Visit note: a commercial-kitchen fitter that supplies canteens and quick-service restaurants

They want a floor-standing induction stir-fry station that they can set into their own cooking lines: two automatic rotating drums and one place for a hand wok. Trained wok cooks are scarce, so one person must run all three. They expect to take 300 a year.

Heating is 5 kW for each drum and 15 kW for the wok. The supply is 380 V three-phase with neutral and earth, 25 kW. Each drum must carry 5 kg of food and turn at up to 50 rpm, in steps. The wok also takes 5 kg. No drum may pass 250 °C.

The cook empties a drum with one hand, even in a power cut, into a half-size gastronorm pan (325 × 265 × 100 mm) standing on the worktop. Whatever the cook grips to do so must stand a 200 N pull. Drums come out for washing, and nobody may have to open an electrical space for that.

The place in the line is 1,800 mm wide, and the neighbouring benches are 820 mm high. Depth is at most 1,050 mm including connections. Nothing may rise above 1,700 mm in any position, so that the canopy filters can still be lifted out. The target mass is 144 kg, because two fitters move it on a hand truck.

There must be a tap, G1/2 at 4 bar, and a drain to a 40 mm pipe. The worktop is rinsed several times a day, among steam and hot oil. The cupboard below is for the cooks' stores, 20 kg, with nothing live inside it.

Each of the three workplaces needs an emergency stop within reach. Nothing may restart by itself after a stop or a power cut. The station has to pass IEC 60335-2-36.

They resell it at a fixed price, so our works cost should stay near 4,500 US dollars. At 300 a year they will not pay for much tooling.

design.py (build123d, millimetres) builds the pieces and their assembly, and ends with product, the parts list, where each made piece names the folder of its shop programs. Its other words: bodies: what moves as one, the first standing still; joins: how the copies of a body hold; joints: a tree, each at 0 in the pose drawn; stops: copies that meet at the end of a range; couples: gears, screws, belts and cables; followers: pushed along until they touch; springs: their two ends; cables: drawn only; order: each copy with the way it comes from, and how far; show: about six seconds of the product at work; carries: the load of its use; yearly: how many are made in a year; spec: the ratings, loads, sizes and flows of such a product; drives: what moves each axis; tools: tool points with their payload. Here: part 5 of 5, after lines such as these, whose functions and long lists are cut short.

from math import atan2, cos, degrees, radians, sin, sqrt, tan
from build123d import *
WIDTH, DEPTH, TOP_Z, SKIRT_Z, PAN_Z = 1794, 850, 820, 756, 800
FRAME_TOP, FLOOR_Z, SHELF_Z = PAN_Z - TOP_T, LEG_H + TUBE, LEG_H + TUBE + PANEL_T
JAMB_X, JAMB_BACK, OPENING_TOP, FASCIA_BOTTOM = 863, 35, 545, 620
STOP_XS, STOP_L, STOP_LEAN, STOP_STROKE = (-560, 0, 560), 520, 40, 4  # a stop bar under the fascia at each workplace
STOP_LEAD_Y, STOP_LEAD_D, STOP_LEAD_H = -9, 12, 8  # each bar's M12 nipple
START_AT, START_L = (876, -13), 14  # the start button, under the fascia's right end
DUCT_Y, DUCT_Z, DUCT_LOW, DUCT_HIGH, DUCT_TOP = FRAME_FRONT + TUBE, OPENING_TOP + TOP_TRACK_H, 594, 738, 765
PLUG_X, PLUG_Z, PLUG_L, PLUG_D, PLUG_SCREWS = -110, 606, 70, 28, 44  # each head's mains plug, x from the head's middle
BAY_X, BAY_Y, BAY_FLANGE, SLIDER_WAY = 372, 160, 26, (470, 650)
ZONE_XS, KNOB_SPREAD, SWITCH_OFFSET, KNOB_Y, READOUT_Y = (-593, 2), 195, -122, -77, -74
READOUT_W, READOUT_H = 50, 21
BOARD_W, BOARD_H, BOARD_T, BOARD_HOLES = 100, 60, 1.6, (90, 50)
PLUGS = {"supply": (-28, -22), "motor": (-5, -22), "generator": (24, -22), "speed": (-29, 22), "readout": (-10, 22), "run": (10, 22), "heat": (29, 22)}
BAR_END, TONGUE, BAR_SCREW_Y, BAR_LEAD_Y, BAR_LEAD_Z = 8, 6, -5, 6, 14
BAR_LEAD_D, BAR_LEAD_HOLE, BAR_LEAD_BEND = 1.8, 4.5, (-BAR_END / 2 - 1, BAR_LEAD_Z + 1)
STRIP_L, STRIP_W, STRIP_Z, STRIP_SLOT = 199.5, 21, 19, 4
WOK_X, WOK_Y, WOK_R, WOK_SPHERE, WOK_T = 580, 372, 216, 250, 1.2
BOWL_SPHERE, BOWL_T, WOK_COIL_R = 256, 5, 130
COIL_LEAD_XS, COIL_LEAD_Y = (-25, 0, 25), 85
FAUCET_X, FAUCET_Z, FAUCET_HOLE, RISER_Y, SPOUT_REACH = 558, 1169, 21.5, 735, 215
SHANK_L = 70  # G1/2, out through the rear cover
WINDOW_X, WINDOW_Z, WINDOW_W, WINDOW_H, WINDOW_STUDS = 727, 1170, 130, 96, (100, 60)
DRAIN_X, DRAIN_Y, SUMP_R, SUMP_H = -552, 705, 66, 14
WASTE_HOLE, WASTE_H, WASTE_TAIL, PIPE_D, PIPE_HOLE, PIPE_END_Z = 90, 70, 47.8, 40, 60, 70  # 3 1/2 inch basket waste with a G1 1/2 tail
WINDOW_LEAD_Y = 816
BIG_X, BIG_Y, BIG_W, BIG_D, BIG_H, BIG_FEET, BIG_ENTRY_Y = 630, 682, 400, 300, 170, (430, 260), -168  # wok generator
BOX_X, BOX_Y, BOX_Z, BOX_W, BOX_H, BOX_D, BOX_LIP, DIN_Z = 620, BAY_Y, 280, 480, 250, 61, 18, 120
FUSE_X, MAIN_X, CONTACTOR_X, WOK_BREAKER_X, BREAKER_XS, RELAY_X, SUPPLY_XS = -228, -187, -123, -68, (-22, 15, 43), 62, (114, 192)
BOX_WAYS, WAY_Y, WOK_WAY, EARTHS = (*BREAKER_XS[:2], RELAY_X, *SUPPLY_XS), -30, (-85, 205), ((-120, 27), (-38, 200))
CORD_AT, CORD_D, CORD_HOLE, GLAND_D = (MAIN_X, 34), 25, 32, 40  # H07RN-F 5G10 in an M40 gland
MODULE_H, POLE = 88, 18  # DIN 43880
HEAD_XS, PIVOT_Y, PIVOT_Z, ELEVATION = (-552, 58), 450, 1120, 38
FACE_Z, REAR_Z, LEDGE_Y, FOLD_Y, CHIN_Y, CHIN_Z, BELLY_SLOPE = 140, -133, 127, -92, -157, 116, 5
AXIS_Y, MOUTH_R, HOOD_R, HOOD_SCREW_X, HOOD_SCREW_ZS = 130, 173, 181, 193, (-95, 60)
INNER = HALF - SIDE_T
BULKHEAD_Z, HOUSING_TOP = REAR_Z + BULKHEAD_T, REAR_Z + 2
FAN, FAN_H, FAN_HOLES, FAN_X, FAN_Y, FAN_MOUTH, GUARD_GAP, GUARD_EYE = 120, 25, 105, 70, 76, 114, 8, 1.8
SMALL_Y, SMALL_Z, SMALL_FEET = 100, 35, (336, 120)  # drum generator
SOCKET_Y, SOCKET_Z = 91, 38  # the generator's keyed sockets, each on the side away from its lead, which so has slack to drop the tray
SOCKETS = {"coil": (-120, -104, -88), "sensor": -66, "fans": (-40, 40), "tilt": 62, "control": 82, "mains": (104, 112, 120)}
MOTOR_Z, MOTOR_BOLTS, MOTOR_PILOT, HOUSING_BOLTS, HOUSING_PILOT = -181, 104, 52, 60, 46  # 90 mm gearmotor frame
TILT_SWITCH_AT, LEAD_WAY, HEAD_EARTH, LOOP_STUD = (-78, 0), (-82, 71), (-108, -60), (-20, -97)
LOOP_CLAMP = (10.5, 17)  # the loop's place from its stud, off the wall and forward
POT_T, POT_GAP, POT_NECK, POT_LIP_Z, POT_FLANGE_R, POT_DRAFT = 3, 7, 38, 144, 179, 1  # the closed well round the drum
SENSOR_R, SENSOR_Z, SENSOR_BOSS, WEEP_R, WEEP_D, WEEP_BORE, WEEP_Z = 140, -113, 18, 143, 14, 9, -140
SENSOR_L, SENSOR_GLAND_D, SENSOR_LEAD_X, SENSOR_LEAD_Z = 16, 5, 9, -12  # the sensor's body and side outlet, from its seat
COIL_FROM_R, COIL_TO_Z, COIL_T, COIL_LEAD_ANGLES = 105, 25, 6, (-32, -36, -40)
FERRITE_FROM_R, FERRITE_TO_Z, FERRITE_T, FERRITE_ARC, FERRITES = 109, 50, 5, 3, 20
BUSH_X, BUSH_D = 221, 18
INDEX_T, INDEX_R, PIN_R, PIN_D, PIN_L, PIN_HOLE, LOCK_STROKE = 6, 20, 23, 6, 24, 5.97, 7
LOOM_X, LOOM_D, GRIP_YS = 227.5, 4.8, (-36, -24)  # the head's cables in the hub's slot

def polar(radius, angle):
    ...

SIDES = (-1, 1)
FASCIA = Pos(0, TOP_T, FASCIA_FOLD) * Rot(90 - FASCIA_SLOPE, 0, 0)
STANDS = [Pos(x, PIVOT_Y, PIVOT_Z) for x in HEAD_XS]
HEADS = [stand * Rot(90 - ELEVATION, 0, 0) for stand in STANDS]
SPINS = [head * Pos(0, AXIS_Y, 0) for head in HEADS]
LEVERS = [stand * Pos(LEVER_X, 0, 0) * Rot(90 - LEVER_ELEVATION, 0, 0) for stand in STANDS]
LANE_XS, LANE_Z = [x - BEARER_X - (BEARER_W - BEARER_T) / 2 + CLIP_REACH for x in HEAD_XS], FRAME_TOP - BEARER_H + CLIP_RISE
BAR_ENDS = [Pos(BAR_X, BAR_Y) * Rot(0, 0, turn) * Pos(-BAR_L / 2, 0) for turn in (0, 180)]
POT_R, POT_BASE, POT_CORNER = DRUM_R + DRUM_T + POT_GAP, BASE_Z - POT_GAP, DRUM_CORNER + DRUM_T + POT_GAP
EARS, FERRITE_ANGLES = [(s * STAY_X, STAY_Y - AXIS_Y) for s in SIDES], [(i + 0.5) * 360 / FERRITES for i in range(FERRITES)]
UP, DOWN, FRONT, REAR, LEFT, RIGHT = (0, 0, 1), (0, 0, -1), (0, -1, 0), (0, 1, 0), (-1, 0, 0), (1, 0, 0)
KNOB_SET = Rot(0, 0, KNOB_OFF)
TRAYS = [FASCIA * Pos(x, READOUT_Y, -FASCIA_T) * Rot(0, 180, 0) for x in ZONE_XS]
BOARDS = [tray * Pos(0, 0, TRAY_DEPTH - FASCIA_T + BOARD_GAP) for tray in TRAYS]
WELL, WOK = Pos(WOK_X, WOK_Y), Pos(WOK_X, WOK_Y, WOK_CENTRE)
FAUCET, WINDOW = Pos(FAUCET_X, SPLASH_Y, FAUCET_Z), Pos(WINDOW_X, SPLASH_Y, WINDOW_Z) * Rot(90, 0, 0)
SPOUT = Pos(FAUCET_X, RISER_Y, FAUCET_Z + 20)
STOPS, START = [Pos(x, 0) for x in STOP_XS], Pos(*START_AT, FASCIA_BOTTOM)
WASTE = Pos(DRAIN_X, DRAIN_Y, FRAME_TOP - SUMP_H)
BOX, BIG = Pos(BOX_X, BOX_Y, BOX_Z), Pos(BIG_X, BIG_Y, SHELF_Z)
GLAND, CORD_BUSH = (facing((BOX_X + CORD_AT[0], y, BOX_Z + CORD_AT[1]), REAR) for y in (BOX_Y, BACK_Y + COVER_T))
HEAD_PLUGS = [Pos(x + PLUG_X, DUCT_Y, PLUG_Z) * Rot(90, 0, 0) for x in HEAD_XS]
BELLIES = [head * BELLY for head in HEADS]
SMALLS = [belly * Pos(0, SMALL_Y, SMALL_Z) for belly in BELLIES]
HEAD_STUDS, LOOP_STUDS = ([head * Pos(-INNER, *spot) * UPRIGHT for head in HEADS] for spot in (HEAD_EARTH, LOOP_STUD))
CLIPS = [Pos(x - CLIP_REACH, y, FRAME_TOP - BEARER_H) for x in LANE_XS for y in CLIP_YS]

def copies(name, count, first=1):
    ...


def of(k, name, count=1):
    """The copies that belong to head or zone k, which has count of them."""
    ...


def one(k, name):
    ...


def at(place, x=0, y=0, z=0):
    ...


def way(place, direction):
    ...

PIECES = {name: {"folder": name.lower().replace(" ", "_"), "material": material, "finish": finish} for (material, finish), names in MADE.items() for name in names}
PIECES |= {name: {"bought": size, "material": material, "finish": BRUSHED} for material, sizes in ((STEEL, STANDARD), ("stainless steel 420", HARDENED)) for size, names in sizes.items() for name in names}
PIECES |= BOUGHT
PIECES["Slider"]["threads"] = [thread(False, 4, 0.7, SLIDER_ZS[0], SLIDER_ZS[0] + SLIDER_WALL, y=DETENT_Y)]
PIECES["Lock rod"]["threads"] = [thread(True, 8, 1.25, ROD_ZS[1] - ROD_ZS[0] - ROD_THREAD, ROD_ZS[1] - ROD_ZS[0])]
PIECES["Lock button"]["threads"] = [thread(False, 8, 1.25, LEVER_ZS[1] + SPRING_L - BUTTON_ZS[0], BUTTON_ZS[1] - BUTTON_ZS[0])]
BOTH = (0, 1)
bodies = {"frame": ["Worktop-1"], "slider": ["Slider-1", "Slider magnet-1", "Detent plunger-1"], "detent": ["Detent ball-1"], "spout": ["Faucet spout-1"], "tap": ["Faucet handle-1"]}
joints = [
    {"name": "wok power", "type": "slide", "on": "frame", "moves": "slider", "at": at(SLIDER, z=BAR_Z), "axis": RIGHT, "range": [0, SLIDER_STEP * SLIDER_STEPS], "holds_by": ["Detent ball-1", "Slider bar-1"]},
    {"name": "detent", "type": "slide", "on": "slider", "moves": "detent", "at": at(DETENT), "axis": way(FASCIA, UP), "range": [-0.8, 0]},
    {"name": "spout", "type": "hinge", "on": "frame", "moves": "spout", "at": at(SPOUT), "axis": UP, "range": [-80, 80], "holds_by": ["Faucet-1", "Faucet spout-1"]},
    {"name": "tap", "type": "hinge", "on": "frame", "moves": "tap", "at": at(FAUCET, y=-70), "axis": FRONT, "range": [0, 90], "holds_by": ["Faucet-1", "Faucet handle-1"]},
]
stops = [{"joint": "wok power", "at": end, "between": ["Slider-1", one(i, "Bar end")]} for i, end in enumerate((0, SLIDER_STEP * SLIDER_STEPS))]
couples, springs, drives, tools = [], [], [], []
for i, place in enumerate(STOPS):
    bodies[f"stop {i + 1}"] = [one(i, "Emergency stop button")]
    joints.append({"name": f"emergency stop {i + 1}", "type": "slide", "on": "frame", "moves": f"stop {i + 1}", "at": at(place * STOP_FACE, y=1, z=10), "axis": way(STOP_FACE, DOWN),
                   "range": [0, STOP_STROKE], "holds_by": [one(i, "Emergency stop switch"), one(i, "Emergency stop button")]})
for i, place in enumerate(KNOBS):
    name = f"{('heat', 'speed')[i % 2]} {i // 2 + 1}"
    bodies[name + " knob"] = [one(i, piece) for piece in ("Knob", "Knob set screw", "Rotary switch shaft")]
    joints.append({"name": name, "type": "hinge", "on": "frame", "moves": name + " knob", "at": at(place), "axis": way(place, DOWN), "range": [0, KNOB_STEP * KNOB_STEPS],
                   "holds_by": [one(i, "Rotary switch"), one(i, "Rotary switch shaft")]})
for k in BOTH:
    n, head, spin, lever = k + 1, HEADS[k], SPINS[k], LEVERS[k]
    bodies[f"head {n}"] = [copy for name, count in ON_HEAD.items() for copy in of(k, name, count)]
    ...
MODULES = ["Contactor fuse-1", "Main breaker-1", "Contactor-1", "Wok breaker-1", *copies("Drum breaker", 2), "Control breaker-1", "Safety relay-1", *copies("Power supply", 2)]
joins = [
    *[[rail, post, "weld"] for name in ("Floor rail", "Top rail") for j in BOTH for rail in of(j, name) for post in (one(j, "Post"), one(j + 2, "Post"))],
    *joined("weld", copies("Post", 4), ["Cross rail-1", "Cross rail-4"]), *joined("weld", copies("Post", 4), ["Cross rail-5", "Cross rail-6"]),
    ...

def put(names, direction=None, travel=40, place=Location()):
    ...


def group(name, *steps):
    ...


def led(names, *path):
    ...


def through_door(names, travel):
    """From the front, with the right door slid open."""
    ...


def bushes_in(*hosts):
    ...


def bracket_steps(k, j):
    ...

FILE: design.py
def head_steps(k):
    """One head on the bench, with its brackets and lever; its cables are laid in before the belly tray goes up, and hang out of the left foot."""
    n, head, belly, lever = k + 1, HEADS[k], BELLIES[k], LEVERS[k]
    pair, screws = (2 * k, 2 * k + 1), of(k, "Side screw, thread lock", 14)
    outs, ins = (LEFT, RIGHT), (RIGHT, LEFT)
    steps = [group(f"roller {i + 1}", put(one(i, "Roller")), put([one(i, "Roller bearing outer"), one(i, "Roller bearing inner")], UP, 30, head),
                   put(one(i, "Roller circlip"), UP, 20, head), put(one(i, "Roller axle"), DOWN, 50, head)) for i in pair]
    steps += [group(f"roller plate {i + 1}", put(one(i, "Roller plate")), put(one(i, "Roller nut"), DOWN, 20, head)) for i in pair]
    steps += [group(f"stay {i + 1}", put(one(i, "Well stay")), put(one(i, "Stay nut"), ins[j], 50)) for j, i in enumerate(pair)]
    steps += [
        group(f"belly {n}", put(one(k, "Belly tray")), *[put(of(i, "Belly nut", 2), ins[j], 10) for j, i in enumerate(pair)], put(of(k, "Generator standoff", 4), DOWN, 50, belly),
              put(of(k, "Head fan", 2), UP, 60, belly), put(of(k, "Guard post", 8), DOWN, 20, belly), put(of(k, "Fan guard", 2), DOWN, 20, belly), put(of(k, "Fan screw", 8), DOWN, 30, belly),
              put(one(k, "Drum generator"), UP, 40, belly), put(of(k, "Generator screw, thread lock", 4), UP, 90, belly)),
        group(f"well {n}", put(one(k, "Drum well")), put(one(k, "Drum coil"), DOWN, 180, head),
              *[put(bar, (*polar(1, angle), -1), 60, head) for bar, angle in zip(of(k, "Ferrite bar", FERRITES), FERRITE_ANGLES)],
              put(one(k, "Temperature sensor"), DOWN, 60, head), put(one(k, "Well gasket"), UP, 20, head),
              *[put(f"@stay {i + 1}", outs[j], 60) for j, i in enumerate(pair)], put(of(k, "Stay screw", 2), DOWN, 60, head)),
        # Each bearing is pressed on with the spindle's nose on an anvil; the drive pin goes in last, with the nose in a V-block.
        group(f"shaft {n}", put(one(k, "Spindle")), put([one(pair[0], "Spindle bearing outer"), one(pair[0], "Spindle bearing inner")], DOWN, 50, head)),
        group(f"spindle {n}", put(one(k, "Spindle housing")), put(one(k, "Shaft seal"), UP, 20, head), put(f"@shaft {n}", DOWN, 80, head), put(one(k, "Bearing spacer"), DOWN, 50, head),
              put([one(pair[1], "Spindle bearing outer"), one(pair[1], "Spindle bearing inner")], DOWN, 40, head), put(one(k, "Shaft circlip"), DOWN, 20, head),
              put(one(k, "Bore circlip"), DOWN, 20, head), put(one(k, "Drive pin"), REAR, 50, head)),
        group(f"drive {n}", put(one(k, "Bulkhead")), *[put(of(i, "Bulkhead nut", 4), ins[j], 10) for j, i in enumerate(pair)], put(of(k, "Motor cover nut", 4), UP, 30, head),
              put(one(k, "Head bush"), UP, 40, head),
              put(f"@spindle {n}", DOWN, 50, head), put(of(k, "Housing screw, thread lock", 4), UP, 30, head), put([one(k, "Gearmotor"), one(k, "Gearmotor shaft")], DOWN, 50, head),
              put(of(k, "Motor bolt", 4), DOWN, 120, head), put(one(k, "Tilt switch"), DOWN, 160, head), put(one(k, "Sensor nut"), UP, 30, head),
              put(f"@well {n}", UP, 60, head), put(of(k, "Well screw", 4), DOWN, 160, head)),
        group(f"drum {n}", put(one(k, "Drum")), put(one(k, "Roller track"), DOWN, 300, head), put(one(k, "Stirrer"), UP, 260, head), put(one(k, "Drum hub"), DOWN, 20, head)),
        group(f"hood {n}", put(one(k, "Hood")), put(one(k, "Hood lip"), UP, 20, head)),
        group(f"motor cover {n}", put(one(k, "Motor cover")), put(one(pair[0], "Motor cover lid"), FRONT, 40, head), put(one(pair[1], "Motor cover lid"), REAR, 40, head)),
        group(f"lever {n}", put(one(k, "Lever boss")), put(one(k, "Lever tube"), UP, 20, lever), put(one(k, "Lever grip"), UP, 140, lever), put(one(k, "Lock rod"), UP, 260, lever),
              put(one(k, "Lock pin"), LEFT, 30), put(one(k, "Lock spring"), UP, 60, lever), put(one(k, "Lock button"), UP, 70, lever), put(one(k, "Ball knob"), UP, 30, lever)),
        group(f"lock hub {n}", put(one(k, "Lock hub")), put(one(k, "Lock bush"), RIGHT)), *[bracket_steps(k, j) for j in BOTH],
        *[group(f"side {i + 1}", put(one(k, f"Head side {('left', 'right')[j]}")), put(of(i, "Hood nut", 2), FRONT, 320, head), put(of(i, "Slot baffle", 2), ins[j]),
                put(one(i, "Trunnion doubler"), ins[j]), *([] if j else [put([one(k, "Head earth stud"), one(k, "Loop stud")], RIGHT)])) for j, i in enumerate(pair)],
        group(f"head {n}", put(one(k, "Head shell")), *[put(f"@roller plate {i + 1}", DOWN, 60, head) for i in pair], *[put(f"@side {i + 1}", outs[j]) for j, i in enumerate(pair)],
              put(one(k, "Trunnion left"), LEFT), put(one(k, "Trunnion right"), RIGHT),
              *[put(of(i, "Trunnion screw, thread lock", 4), outs[j]) for j, i in enumerate(pair)], put(one(k, "Trunnion bush"), RIGHT),
              put([one(k, "Head earth tag"), one(k, "Loop clamp")], RIGHT), put([one(k, "Head earth nut, thread lock"), one(k, "Loop nut, thread lock")], RIGHT),
              put(f"@drive {n}", DOWN, 300, head), *[put(screws[7 * j:7 * j + 5], outs[j]) for j in BOTH],
              put(f"@belly {n}", DOWN, 130, belly), *[put(screws[7 * j + 5:7 * j + 7], outs[j]) for j in BOTH],
              led(f"@hood {n}", way(head, (0, 0, 5)), way(head, (0, 220, 0))), put(of(k, "Hood screw, thread lock", 4), REAR, 200, head),
              put(f"@motor cover {n}", DOWN, 170, head), put(of(k, "Motor cover screw, thread lock", 4), DOWN, 170, head), put(f"@drum {n}", UP, 340, head),
              *[led(f"@roller {i + 1}", way(head, (0, -30, 0)), way(head, (0, 0, 70))) for i in pair], put(of(k, "Roller bolt, thread lock", 2), UP, 70, head),
              *[put(f"@bracket {i + 1}", outs[j], 100) for j, i in enumerate(pair)], put(one(k, "Pivot circlip"), LEFT), put(one(k, "Pivot cap"), LEFT), put(of(k, "Pivot cap screw", 3), LEFT),
              put(f"@lever {n}", RIGHT, 50), put(one(k, "Lever washer"), RIGHT), put(one(k, "Lever screw, thread lock"), RIGHT),
              put(one(k, "Lock cover"), RIGHT, 50), put(of(k, "Lock cover screw", 3), RIGHT, 50))]
    return steps


order = [
    *head_steps(0), *head_steps(1),
    *[group(f"door {k + 1}", put(one(k, "Door")), put(one(k, "Door pull"), (LEFT, RIGHT)[k]), put(of(k, "Door glide", 2), DOWN, 10)) for k in BOTH],
    *[group(f"leg {i + 1}", put(one(i, "Leg plate")), put(one(i, "Leg"), DOWN), put(one(i, "Leg nut"), DOWN)) for i in range(4)],
    *[group(f"tray {k + 1}", put(one(k, "Board tray")), put(of(k, "Board standoff", 4), UP, 20, TRAYS[k])) for k in BOTH],
    group("wok", put("Wok-1"), *[put(one(k, "Wok handle"), (LEFT, RIGHT)[k], 60) for k in BOTH]),
    group("wok coil", put("Coil tray-1"), put(bushes_in("Coil tray"), UP), put("Wok fan-1", DOWN), put(copies("Wok fan screw", 4), UP), put("Wok coil-1", UP), put(copies("Coil screw", 4), DOWN),
          put("Wok fan guard-1", DOWN), put(copies("Wok fan screw", 4, 5), DOWN)),
    group("slide switch", put("Slider bar-1"), put("Slider-1", LEFT), put("Slider magnet-1", DOWN, 15, FASCIA), put(["Detent plunger-1", "Detent ball-1"], DOWN, 15, FASCIA),
          put("Bar end-1", LEFT), put("Sensor board-1", RIGHT, 230), put("Bar end-2", RIGHT)),
    group("fascia", put("Fascia-1"), put("Fascia end-1", LEFT), put("Fascia end-2", RIGHT), *[put(f"@tray {k + 1}", DOWN, 60, FASCIA) for k in BOTH],
          led(copies("Level readout", 2), way(FASCIA, (0, 0, -4)), way(FASCIA, (0, 60, 0)), way(FASCIA, (0, 0, -60))),
          *[put([one(i, "Rotary switch"), one(i, "Rotary switch shaft")], DOWN, 60, FASCIA) for i in range(4)], put(copies("Switch nut", 4), UP, 40, FASCIA),
          put(copies("Knob", 4), UP, 40, FASCIA), put(copies("Knob set screw", 4), LEFT, 30, FASCIA * KNOB_SET),
          *[put([one(k, "Run switch"), one(k, "Run switch lever")], DOWN, 60, FASCIA) for k in BOTH], put(copies("Run switch nut", 2), UP, 40, FASCIA),
          put(copies("Control board", 2), DOWN, 30, FASCIA), put(copies("Board screw", 8), DOWN, 30, FASCIA), put("@slide switch", UP, 40, FASCIA), put(copies("Bar screw", 2), DOWN, 40, FASCIA),
          {**put("Lead potting-1"), "in_place": "poured"}, *[put([one(i, "Emergency stop switch"), one(i, "Emergency stop button")], DOWN, 30) for i in range(len(STOPS))],
          put("Start button-1", DOWN, 30), led([*copies("Stop bar nut", len(STOPS)), "Start button nut-1"], (0, 0, START_L + 2), (0, 60, 0))),
    group("switch box", put("Switch box-1"), led(copies("Lid weld nut", 4)[:2], (0, 10, 0), (-100, 0, 0)), led(copies("Lid weld nut", 4)[2:], (0, 10, 0), (100, 0, 0)), put(copies("Rail weld nut", 2), REAR),
          put(bushes_in("Switch box")[:-1], UP), put([bushes_in("Switch box")[-1], "Supply gland-1", *copies("Earth stud", 2)], REAR), led("Gland nut-1", (0, -20, 0), (0, 0, 30), (0, -60, 0)),
          *[put(names, FRONT, 90) for names in (copies("Earth nut", 2), copies("Earth tag", 2), copies("Earth nut", 2, 3), "DIN rail-1", copies("Rail screw", 2), *MODULES)]),
    group("bay wall", put("Bay wall-1"), put(copies("Hatch weld nut", 6), RIGHT), put(copies("Box weld nut", 4), REAR), put(copies("Back weld nut", 3, 7), FRONT)),
    group("duct wall", put("Duct wall-1"), put(copies("Plug weld nut", 4), REAR)), group("floor", put("Floor-1"), put(copies("Floor weld nut", 4), DOWN)),
    *[group(f"top track {k + 1}", put(one(k, "Top track")), put(one(k, "Door stop"), DOWN)) for k in BOTH],
    *[group(f"bearer {i + 1}", put(one(i, "Bearer")), put(of(i, "Foot stud", 4), DOWN, 50),
            *([] if i % 2 else [put(of(i // 2, "Core weld nut", 4)[:2], RIGHT, 25), put(of(i // 2, "Core weld nut", 4)[2:], LEFT, 25)])) for i in range(4)],
    group("worktop", put("Worktop-1"), put("Drain sump-1", DOWN)),
    group("header", put("Header-1"), put(copies("Fascia weld nut", 4), UP)),
    group("backsplash", put("Backsplash-1"), led(copies("Splash weld nut", 4), (0, -10, 0), (0, 0, 600))),
    group("splash cap", put("Splash cap-1"), put(copies("Splash weld nut", 3, 5), FRONT, 60)),
    put("Floor rail-1"), put(["Post-1", "Post-3"], FRONT), put(copies("Cross rail", 4), REAR), put(["Post-2", "Post-4"], REAR), put("Floor rail-2", REAR),
    put("@floor", UP, 700), put("Middle post-1", REAR), put("@bay wall", UP, 700), put(copies("Top rail", 2), UP, 60), put(copies("Cross rail", 2, 5), UP),
    *[put(f"@bearer {i + 1}", UP) for i in range(4)], put("Door track-2", FRONT), put("Door track-1", FRONT), put("@top track 2", FRONT, 80), led("@duct wall", (0, 45, 0), (0, 0, -300), (0, -200, 0)), put("Lead hood-1", DOWN),
    put("@top track 1", FRONT), put("@header", FRONT), put(copies("Fascia stay", 4), FRONT, 80), *[put(f"@leg {i + 1}", DOWN) for i in range(4)],
    put("@door 1", LEFT, 950), put("@door 2", RIGHT, 950), put("Side panel left-1", LEFT, 80), put("Side panel right-1", RIGHT, 80),
    *[led(of(j, "Back weld nut", 3), (0, -10, 0), (-SIDES[j] * 40, 0, 0), (0, 100, 0)) for j in BOTH],
    put("@worktop", UP, 80), put("Border left-1", LEFT, 100), put("Border right-1", RIGHT, 60), put(copies("Tray standoff", 4), UP), put("Mound-1", UP),
    put("Seat hoop-1", UP), put("Seat hoop-2", UP), put("@backsplash", UP), put("Faucet stiffener-1", REAR, 70), put("@splash cap", UP),
    put(copies("Foot", 4), DOWN, 60), put("Ceramic bowl-1", UP, 100),
    led("@wok coil", (0, 0, -150), (0, 700, 0)), put(copies("Tray screw", 4), DOWN),
    led("Wok generator-1", (0, 0, 10), (-20, 0, 0), (0, 400, 0)), led(copies("Wok generator screw", 4), (0, 0, 200), (-10, 0, 0), (0, 400, 0)),
    put(bushes_in("Bearer"), DOWN), put(bushes_in("Worktop"), UP), put(bushes_in("Duct wall", "Bay wall"), FRONT, 20),
    led(copies("Head plug", 2), (0, -12, 0), (0, 0, 70), (0, -150, 0)), put(copies("Plug screw", 4), FRONT, 150),
    through_door("@switch box", 250), through_door(copies("Box screw", 4), 200), through_door("Switch box lid-1", 200), through_door(copies("Lid screw", 4), 150),
    put("Drain-1", UP, 90), put("Drain nut-1", DOWN, 90), put("Waste washer-1", DOWN), put("Waste pipe-1", DOWN, 800), put("Pipe bush-1", DOWN, 70), put("Drain basket-1", UP, 60),
    put(["Faucet-1", "Faucet handle-1", "Faucet spout-1"], FRONT, 90), put("Back nut-1", REAR, 90),
    put(["Wok display-1", "Wok display window-1"], FRONT), put(copies("Display nut", 4), REAR, 70),
    *[put(f"@head {k + 1}", UP, 100) for k in BOTH], led(copies("Foot nut", 16)[::2], (0, 0, 20), (0, -420, 0)),
    *[led(of(i, "Foot nut", 4)[1::2], (0, 0, 20), (0, 80, 0), (SIDES[i % 2] * 50, 0, 0), (0, 0, 700)) for i in range(4)],
    led(copies("Cable clip", len(CLIPS)), (0, 0, -80), (0, 660, 0)), led(copies("Core cover", 2), (0, 0, -60), (0, 780, 0)),
    *[led(of(k, "Core screw", 4)[2 * j:2 * j + 2], (SIDES[j] * 20, 0, 0), (0, 0, -60), (0, 800, 0)) for k in BOTH for j in BOTH], led("Bay hatch-1", (-60, 0, 0), (0, 700, 0)), put(copies("Hatch screw", 6), LEFT),
    led("@fascia", (0, 0, -11), (0, -100, 0)), put(copies("Fascia screw", 4), DOWN),
    group("back", put("Back panel-1"), put("Cord bush-1", REAR), put("Duct seal-1", FRONT)), put("@back", REAR, 60), put(copies("Back screw", 9), REAR),
    put("Splash cover-1", REAR), put(copies("Splash screw", 7), REAR), put("@wok", UP, 150),
]


# ---- Cables

def on(place, *points, body="frame"):
    return [(body, (place * Pos(*point)).position) for point in points]


def cable(d, colour, *legs):
    """Straight from corner to corner, with bends of three and a half diameters."""
    corners, through = [corner for leg in legs for corner in leg], []
    ways = [(b - a).normalized() for (_, a), (_, b) in zip(corners, corners[1:])]
    for (body, point), before, after in zip(corners, [ways[0], *ways], [*ways, ways[-1]]):
        reach = 3.5 * d * tan(radians(before.get_angle(after)) / 2)
        for spot, heading in [(point - before * reach, before), (point + after * reach, after)][:2 if reach > 0.01 else 1]:
            through.append([body, [round(v, 2) for v in spot], [round(v, 4) for v in heading]])
    return {"d": d, "finish": colour if "steel" in colour else f"{colour} rubber", "through": through}


WORLD, TERMINAL_TOP, TERMINAL_BOTTOM, SHEATH_Z = Location(), DIN_Z + MODULE_H / 2, DIN_Z - MODULE_H / 2, BOX_H - 15
PHASES, EARTH_COLOUR = ("brown", "black", "grey", "blue"), "green"
MAIN_POLES, CONTACTOR_POLES = [MAIN_X + POLE * (i - 1.5) for i in range(4)], [CONTACTOR_X + 13 * (i - 1.5) for i in range(4)]
BRANCH_POLES = [WOK_BREAKER_X + POLE * i for i in (-1, 0, 1)] + [x + s * pitch / 2 for x, pitch in zip(BREAKER_XS, (POLE, POLE, POLE / 2)) for s in SIDES]
DRIP_Z, DRIP_Y, DUCT_RUN_Y, RISE_Y, STOP_RUN_Z = 240, WOK_Y + COIL_LEAD_Y, 26, 50, 642
LOOP_X, LOOP = -180, [(40, 180), (48, 135), (52, 90), (56, 45), (60, 0), (64, -45)]  # radius and angle about the tilt axis
BUNDLE = [polar(4.1, 144 * i + 18) for i in range(5)]  # five cables lying close
ABREAST = [(-4.9, 3.6), (-2.3, -0.5), (0, 3.6), (2.3, -0.5), (4.9, 3.6)]  # and where they turn into the trunnion


def link(d, colour, start, end, y, z, rise):
    """A wire between two terminals in the switch box."""
    return cable(d, colour, on(BOX, (start, y, z), (start, y, z + rise), (end, y, z + rise), (end, y, z)))


def earth_stud(i, side):
    return EARTHS[i][0] + 15 * side, -7.6, EARTHS[i][1]


def big_terminal(x, z, y=DRIP_Y):
    """Down in a drip loop, and up into the wok generator's terminal box."""
    return on(WORLD, (x, y, z), (x, y, DRIP_Z), (x, BIG_Y + BIG_ENTRY_Y, DRIP_Z), (x, BIG_Y + BIG_ENTRY_Y, SHELF_Z + BIG_H))


def board_plug(k, name, stand_off):
    return on(BOARDS[k], (*PLUGS[name], stand_off), (*PLUGS[name], BOARD_T))


def into_duct(x, start, y=DUCT_RUN_Y):
    """Up out of the switch box, and forward through the duct's wall."""
    return on(BOX, (x, WAY_Y, start)) + on(WORLD, (BOX_X + x, BOX_Y + WAY_Y, DUCT_LOW), (BOX_X + x, y, DUCT_LOW))


def loom(k, i):
    """Cable i of five, from the duct along the bearer, up the left bracket, through grommet and trunnion, and round the loop to its clamp."""
    (a, b), (y, z), row, lane = BUNDLE[i], ABREAST[i], (i - 2) * LOOM_D, LANE_XS[k]
    floor, clamp_x, clamp_z = PAN_Z - PIVOT_Z, LOOP_CLAMP[0] - INNER + a, LOOP_STUD[1] + LOOP_CLAMP[1] - b
    return [*on(WORLD, *[(lane + a, along, high + b) for along, high in ((RISE_Y, DUCT_HIGH), (DUCT_Y + 25, DUCT_HIGH), (180, LANE_Z), (370, LANE_Z))]),
            *on(STANDS[k], (a - BUSH_X, -b, LANE_Z + b - PIVOT_Z), (a - BUSH_X, -b, floor + 30), (-LOOM_X, row, -120), (-LOOM_X, row, GRIP_YS[1] + 3), (-LOOM_X, y, z)),
            *on(STANDS[k], (LOOP_X + a, y, z), body=f"head {k + 1}"),
            *on(HEADS[k], *[(LOOP_X + a, *polar(r + b, angle)) for r, angle in LOOP], (clamp_x, LOOP_STUD[0] + 30, clamp_z), (clamp_x, LOOP_STUD[0] - 22, clamp_z), body=f"head {k + 1}")]


def zone_cables(k):
    head, spin, small, plug = HEADS[k], SPINS[k], SMALLS[k], HEAD_PLUGS[k]
    inside = lambda place, *points: on(place, *points, body=f"head {k + 1}")
    way_x, zone, (lead_x, lead_y), behind = BREAKER_XS[k], FASCIA * Pos(ZONE_XS[k], 0), LEAD_WAY, BULKHEAD_Z + 5
    to_socket = lambda start, x, z=SOCKET_Z: inside(small, (start, SOCKET_Y + 24, z), (x, SOCKET_Y + 24, SOCKET_Z), (x, SOCKET_Y, SOCKET_Z))
    to_stud = lambda side: inside(HEAD_STUDS[k], (15 * side, 0, 26), (15 * side, 0, 3.6))
    below_loom = lambda i, z: on(WORLD, (LANE_XS[k] + BUNDLE[i][0], RISE_Y, z))
    from_plug = lambda i: [*on(plug, (-PLUG_L / 2, 3 * (i - 2), PLUG_D / 2), (-PLUG_L / 2 - 20, 3 * (i - 2), PLUG_D / 2)), *below_loom(i, PLUG_Z + 3 * (i - 2))]
    from_board = lambda i, name: [*board_plug(k, name, 36)[::-1], *below_loom(i, 645)]
    return [
        cable(12, "black", into_duct(way_x, SHEATH_Z), on(plug, (220, DUCT_LOW - PLUG_Z, DUCT_Y - DUCT_RUN_Y), (80, 0, PLUG_D / 2), (PLUG_L / 2, 0, PLUG_D / 2))),
        *[cable(3.6, colour, on(BOX, (way_x + s * POLE / 2, WAY_Y, TERMINAL_TOP), (way_x + 2 * s, WAY_Y, SHEATH_Z))) for s, colour in zip(SIDES, (PHASES[k], PHASES[3]))],
        cable(3.6, EARTH_COLOUR, on(BOX, earth_stud(1, 1), (way_x, WAY_Y + 8, EARTHS[1][1] + 12), (way_x, WAY_Y + 3, SHEATH_Z))),
        *[cable(LOOM_D, colour, from_plug(i), loom(k, i), to_socket(-165, x, 52 + 3 * i)) for i, colour, x in zip((0, 2), (PHASES[k], PHASES[3]), SOCKETS["mains"])],
        cable(LOOM_D, EARTH_COLOUR, from_plug(4), loom(k, 4), to_stud(1)),
        cable(3.6, EARTH_COLOUR, to_stud(-1)[::-1], to_socket(-160, SOCKETS["mains"][2], 24)),
        cable(4.5, "grey", from_board(1, "generator"), loom(k, 1), to_socket(-165, SOCKETS["control"], 46)),
        cable(4.5, "black", from_board(3, "motor"), loom(k, 3),
              inside(head, (-165, -75, -100), (-140, -40, behind), (lead_x + 3, lead_y + 3, behind), (lead_x + 3, lead_y + 3, REAR_Z - 30), (-70, AXIS_Y - 20, MOTOR_Z - 74), (-38, AXIS_Y - 20, MOTOR_Z - 74))),
        cable(6, "black", into_duct(SUPPLY_XS[k], TERMINAL_TOP, 42 + 7 * k), on(WORLD, (ZONE_XS[k] - PLUGS["supply"][0], 42 + 7 * k, DUCT_LOW)), board_plug(k, "supply", 36)),
        *[cable(3, "grey", on(zone, (offset, KNOB_Y, -back), (offset, KNOB_Y, -depth)), board_plug(k, name, depth - 32))
          for name, offset, back, depth in (("heat", -KNOB_SPREAD, 21, 58), ("speed", KNOB_SPREAD, 21, 58), ("run", SWITCH_OFFSET, 23, 66))],
        cable(3, "grey", on(zone, (10, READOUT_Y + READOUT_H / 2, -7), (10, READOUT_Y + 48, -7), (10, READOUT_Y + 48, -58)), board_plug(k, "readout", 26)),
        cable(3, "grey", inside(spin, *[(*TILT_SWITCH_AT, REAR_Z - back) for back in (34, 52)]),
              inside(head, (lead_x - 4, lead_y, REAR_Z - 52), (lead_x - 4, lead_y, behind), (lead_x - 4, -45, behind)), to_socket(lead_x, SOCKETS["tilt"])),
        cable(3, "grey", inside(spin, *[(x, SENSOR_R, SENSOR_Z + SENSOR_LEAD_Z) for x in (SENSOR_LEAD_X, 2 * SENSOR_LEAD_X)], (135, 90, behind - 2), (135, -175, behind - 2)), to_socket(135, SOCKETS["sensor"])),
        *[cable(2.5, "black", inside(small, (-x, FAN_Y + FAN / 2 - SMALL_Y, -20)), to_socket(-x, x, -20)) for x in SOCKETS["fans"]],
        *[cable(d, "white", inside(spin, *[(*polar(r, angle), z) for r, z in ((POT_R + POT_T + COIL_T, -20), (POT_R + 32, -20), (POT_R + 32, -100))]), to_socket(polar(POT_R + 32, angle)[0], x))
          for d, angle, x in zip((5, 5, 2.5), COIL_LEAD_ANGLES, SOCKETS["coil"])]]


def stop_lead(i, side):
    return on(STOPS[i], (2 * side, STOP_LEAD_Y, FASCIA_BOTTOM + STOP_LEAD_H), (2 * side, STOP_LEAD_Y, STOP_RUN_Z))


# Mains, 380 V with neutral and earth, 46 A on two phases and 23 A on the third: gland on the switch box, 63 A leakage breaker, contactor, branch breakers.
#   The safety relay takes 230 V from behind the leakage breaker, through a 1 A fuse, and holds the contactor in. Its two 24 V channels run through the three stop bars in series.
#   A stop bar or a loss of mains drops the relay; it stays out when the bar is released or the mains comes back, until the start button is pressed.
#   Wok generator: three phases, 23 A, 4 x 6 mm2, within the bay. It feeds its coil (double-sleeved leads), fan, display (5 V) and sensor board (5 V), and reads the coil's thermistor.
#   Drum generators: one phase each, 23 A, 3 x 4 mm2, sheathed as far as the head's plug in the duct. From there three double-insulated, extra-fine silicone cores go with the head;
#     their crimp contacts pass the bushes and then click into the plug. The earth core goes to the head's stud first.
#     Between the hub's grommet and the head's clamp the five cables lie in an open coil of 330 mm, which takes the tilt by bending between radii of 45 and 70.
#   Each feeds its coil, two fans (24 V, 0.5 A), the tilt switch and the temperature sensor, which looks through its sight tube at the dry top of the heated band and cuts the heat short of 250 C.
# 24 V, 4.2 A: a supply for each drum, behind the contactor, to its control board. The board switches the gearmotor (3.1 A rated, held to 4 A by its driver) and gives
#   the driver its speed; the Hall encoder's pulses come back in the same cable.
# 5 V, 0.1 A: the board's regulator, for the controller, both knobs, the run switch, the readout and the line to the generator.
cables = [
    cable(CORD_D, "black", on(CORD_BUSH, (0, 0, 32)), on(GLAND, (0, 0, -12))),
    *[cable(6, colour, on(BOX, (MAIN_X + (x - MAIN_X) / 5, -12, CORD_AT[1]), (x, -42, CORD_AT[1]), (x, -42, TERMINAL_BOTTOM))) for colour, x in zip(PHASES, MAIN_POLES)],
    cable(6, EARTH_COLOUR, on(BOX, (MAIN_X, -12, CORD_AT[1] - 7), (MAIN_X + 18, -42, EARTHS[0][1]), earth_stud(0, -1))),
    *[link(6, colour, start, end, y, TERMINAL_TOP, 30) for colour, start, end, y in zip(PHASES, MAIN_POLES, CONTACTOR_POLES, (-12, -22, -38, -45))],
    *[link(4.2, PHASES[pole], CONTACTOR_POLES[pole], end, -8 - 4.6 * i, TERMINAL_BOTTOM, -24) for i, (pole, end) in enumerate(zip((0, 1, 2, 0, 3, 1, 3, 2, 3), BRANCH_POLES))],
    *[link(2.8, PHASES[2 + j], BRANCH_POLES[7 + j], x - 24 + 7 * j, -10 - 5 * j - 30 * k, TERMINAL_TOP, 20) for k, x in enumerate(SUPPLY_XS) for j in BOTH],
    link(2.8, PHASES[2], MAIN_POLES[2], FUSE_X, -30, TERMINAL_TOP, 45), link(2.8, PHASES[2], FUSE_X, RELAY_X - 5, -47, TERMINAL_BOTTOM, -12),
    *[link(2.8, PHASES[3], MAIN_POLES[3], x, y, TERMINAL_TOP, 12) for x, y in ((CONTACTOR_X + 24, -6), (RELAY_X - 5, -20))],
    link(2.8, PHASES[2], RELAY_X + 5, CONTACTOR_X - 24, -10, TERMINAL_BOTTOM, -36),
    cable(3.2, "grey", into_duct(RELAY_X + 4, TERMINAL_TOP), on(START, (-110, 30, 50), (-50, 8, 50), (0, 2, 50), (0, 2, START_L))),
    cable(3.2, "yellow", into_duct(RELAY_X, TERMINAL_TOP), on(WORLD, (STOP_XS[2] + 90, DUCT_RUN_Y, STOP_RUN_Z)), on(STOPS[2], (40, STOP_LEAD_Y, STOP_RUN_Z)), stop_lead(2, 1)[::-1]),
    *[cable(3.2, "yellow", stop_lead(i + 1, -1), stop_lead(i, 1)[::-1]) for i in BOTH],
    *zone_cables(0), *zone_cables(1),
    *[cable(4.2, colour, on(BOX, (x, WAY_Y, TERMINAL_TOP), (x, WAY_Y, WOK_WAY[1]), (WOK_WAY[0] + 3 * (i - 1), -9, WOK_WAY[1]))) for i, (colour, x) in enumerate(zip(PHASES, BRANCH_POLES[:3]))],
    cable(4.2, EARTH_COLOUR, on(BOX, earth_stud(1, -1), (EARTHS[1][0] - 26, -36, WOK_WAY[1] - 3), (WOK_WAY[0], -9, WOK_WAY[1] - 3))),
    cable(13, "black", on(BOX, (WOK_WAY[0], -9, WOK_WAY[1])), big_terminal(BOX_X + WOK_WAY[0], BOX_Z + WOK_WAY[1], 400)),
    *[cable(d, "white", on(WOK, (x, COIL_LEAD_Y, -sqrt((BOWL_SPHERE + BOWL_T + 11) ** 2 - x**2 - COIL_LEAD_Y**2))), big_terminal(WOK_X + x, 600)[1:]) for d, x in zip((8, 2.5, 8), COIL_LEAD_XS)],
    cable(2.5, "black", on(WELL, (45, FAN / 2, 760)), big_terminal(WOK_X + 45, 760)),
    cable(4, "grey", on(WORLD, (WINDOW_X, WINDOW_LEAD_Y, WINDOW_Z - 24), (WINDOW_X, WINDOW_LEAD_Y, 600)), big_terminal(WINDOW_X, 600)),
    cable(BAR_LEAD_D, "grey", on(FASCIA * BAR_ENDS[0], *[(x, BAR_LEAD_Y, z) for x, z in ((24, STRIP_Z - 0.7), (12, BAR_LEAD_BEND[1]), BAR_LEAD_BEND, (BAR_LEAD_BEND[0], -30))]),
          on(WORLD, *[(SLIDER_WAY[0], y, SLIDER_WAY[1]) for y in (RISE_Y, BAY_Y + 40)]), big_terminal(WOK_X - 80, SLIDER_WAY[1])),
]

product = {
    "name": "Automatic twin-drum induction wok cooking station",
    "yearly": 300,
    "pieces": PIECES,
    "bodies": bodies,
    "joins": joins,
    "joints": joints,
    "stops": stops,
    "couples": couples,
    "followers": [{"joint": "detent", "between": ["Detent ball-1", "Slider bar-1"], "toward": 1}],
    "springs": springs,
    "drives": drives,
    "tools": tools,
    "cables": cables,
    "order": order,
    "carries": [{"on": ["Wok-1"], "newtons": 50}, *[{"on": [one(k, "Drum")], "newtons": 50} for k in BOTH]],
    "show": [
        {"move": {"run 1": 30, "run 2": 30, "heat 1": 144, "speed 1": 108, "heat 2": 180, "speed 2": 144, "wok power": 120}, "seconds": 0.7},
        {"move": {"spin 1": 540, "spin 2": 600}, "seconds": 2, "steady": True},
        {"move": {"lock 1": LOCK_STROKE, "lock 2": LOCK_STROKE, "heat 1": 0, "heat 2": 0, "spin 1": 600, "spin 2": 660}, "seconds": 0.3, "steady": True},
        {"move": {"tilt 1": 90, "tilt 2": 60, "spin 1": 900, "spin 2": 900}, "seconds": 1.5},
        {"move": {"tilt 1": 0, "tilt 2": 0, "spin 1": 1080, "spin 2": 1080, "tap": 90}, "seconds": 1.3},
        {"move": {"lock 1": 0, "lock 2": 0, "tap": 0}, "seconds": 0.3}],
    "spec": {"grams": 144000, "size": [WIDTH, None, None], "volts": 380, "watts": 25000, "mates": [["Faucet-1", "G1/2"]],
             "hot": {"Drum-1": 250, "Drum-2": 250, "Wok-1": 280},
             "flows": [{"of": "water", "bar": 4, "in": at(FAUCET, y=SHANK_L - 2), "out": at(SPOUT, 0, -SPOUT_REACH, 76), "open": {"tap": 90}, "shut": {"tap": 0}, "bore": 7},
                       {"of": "water", "bar": 0, "in": at(WASTE, x=20, z=SUMP_H - 4), "out": [DRAIN_X, DRAIN_Y, PIPE_END_Z + 5], "bore": 30}],
             "loads": [{"joint": f"tilt {k + 1}", "newtons": 200} for k in BOTH]},
}
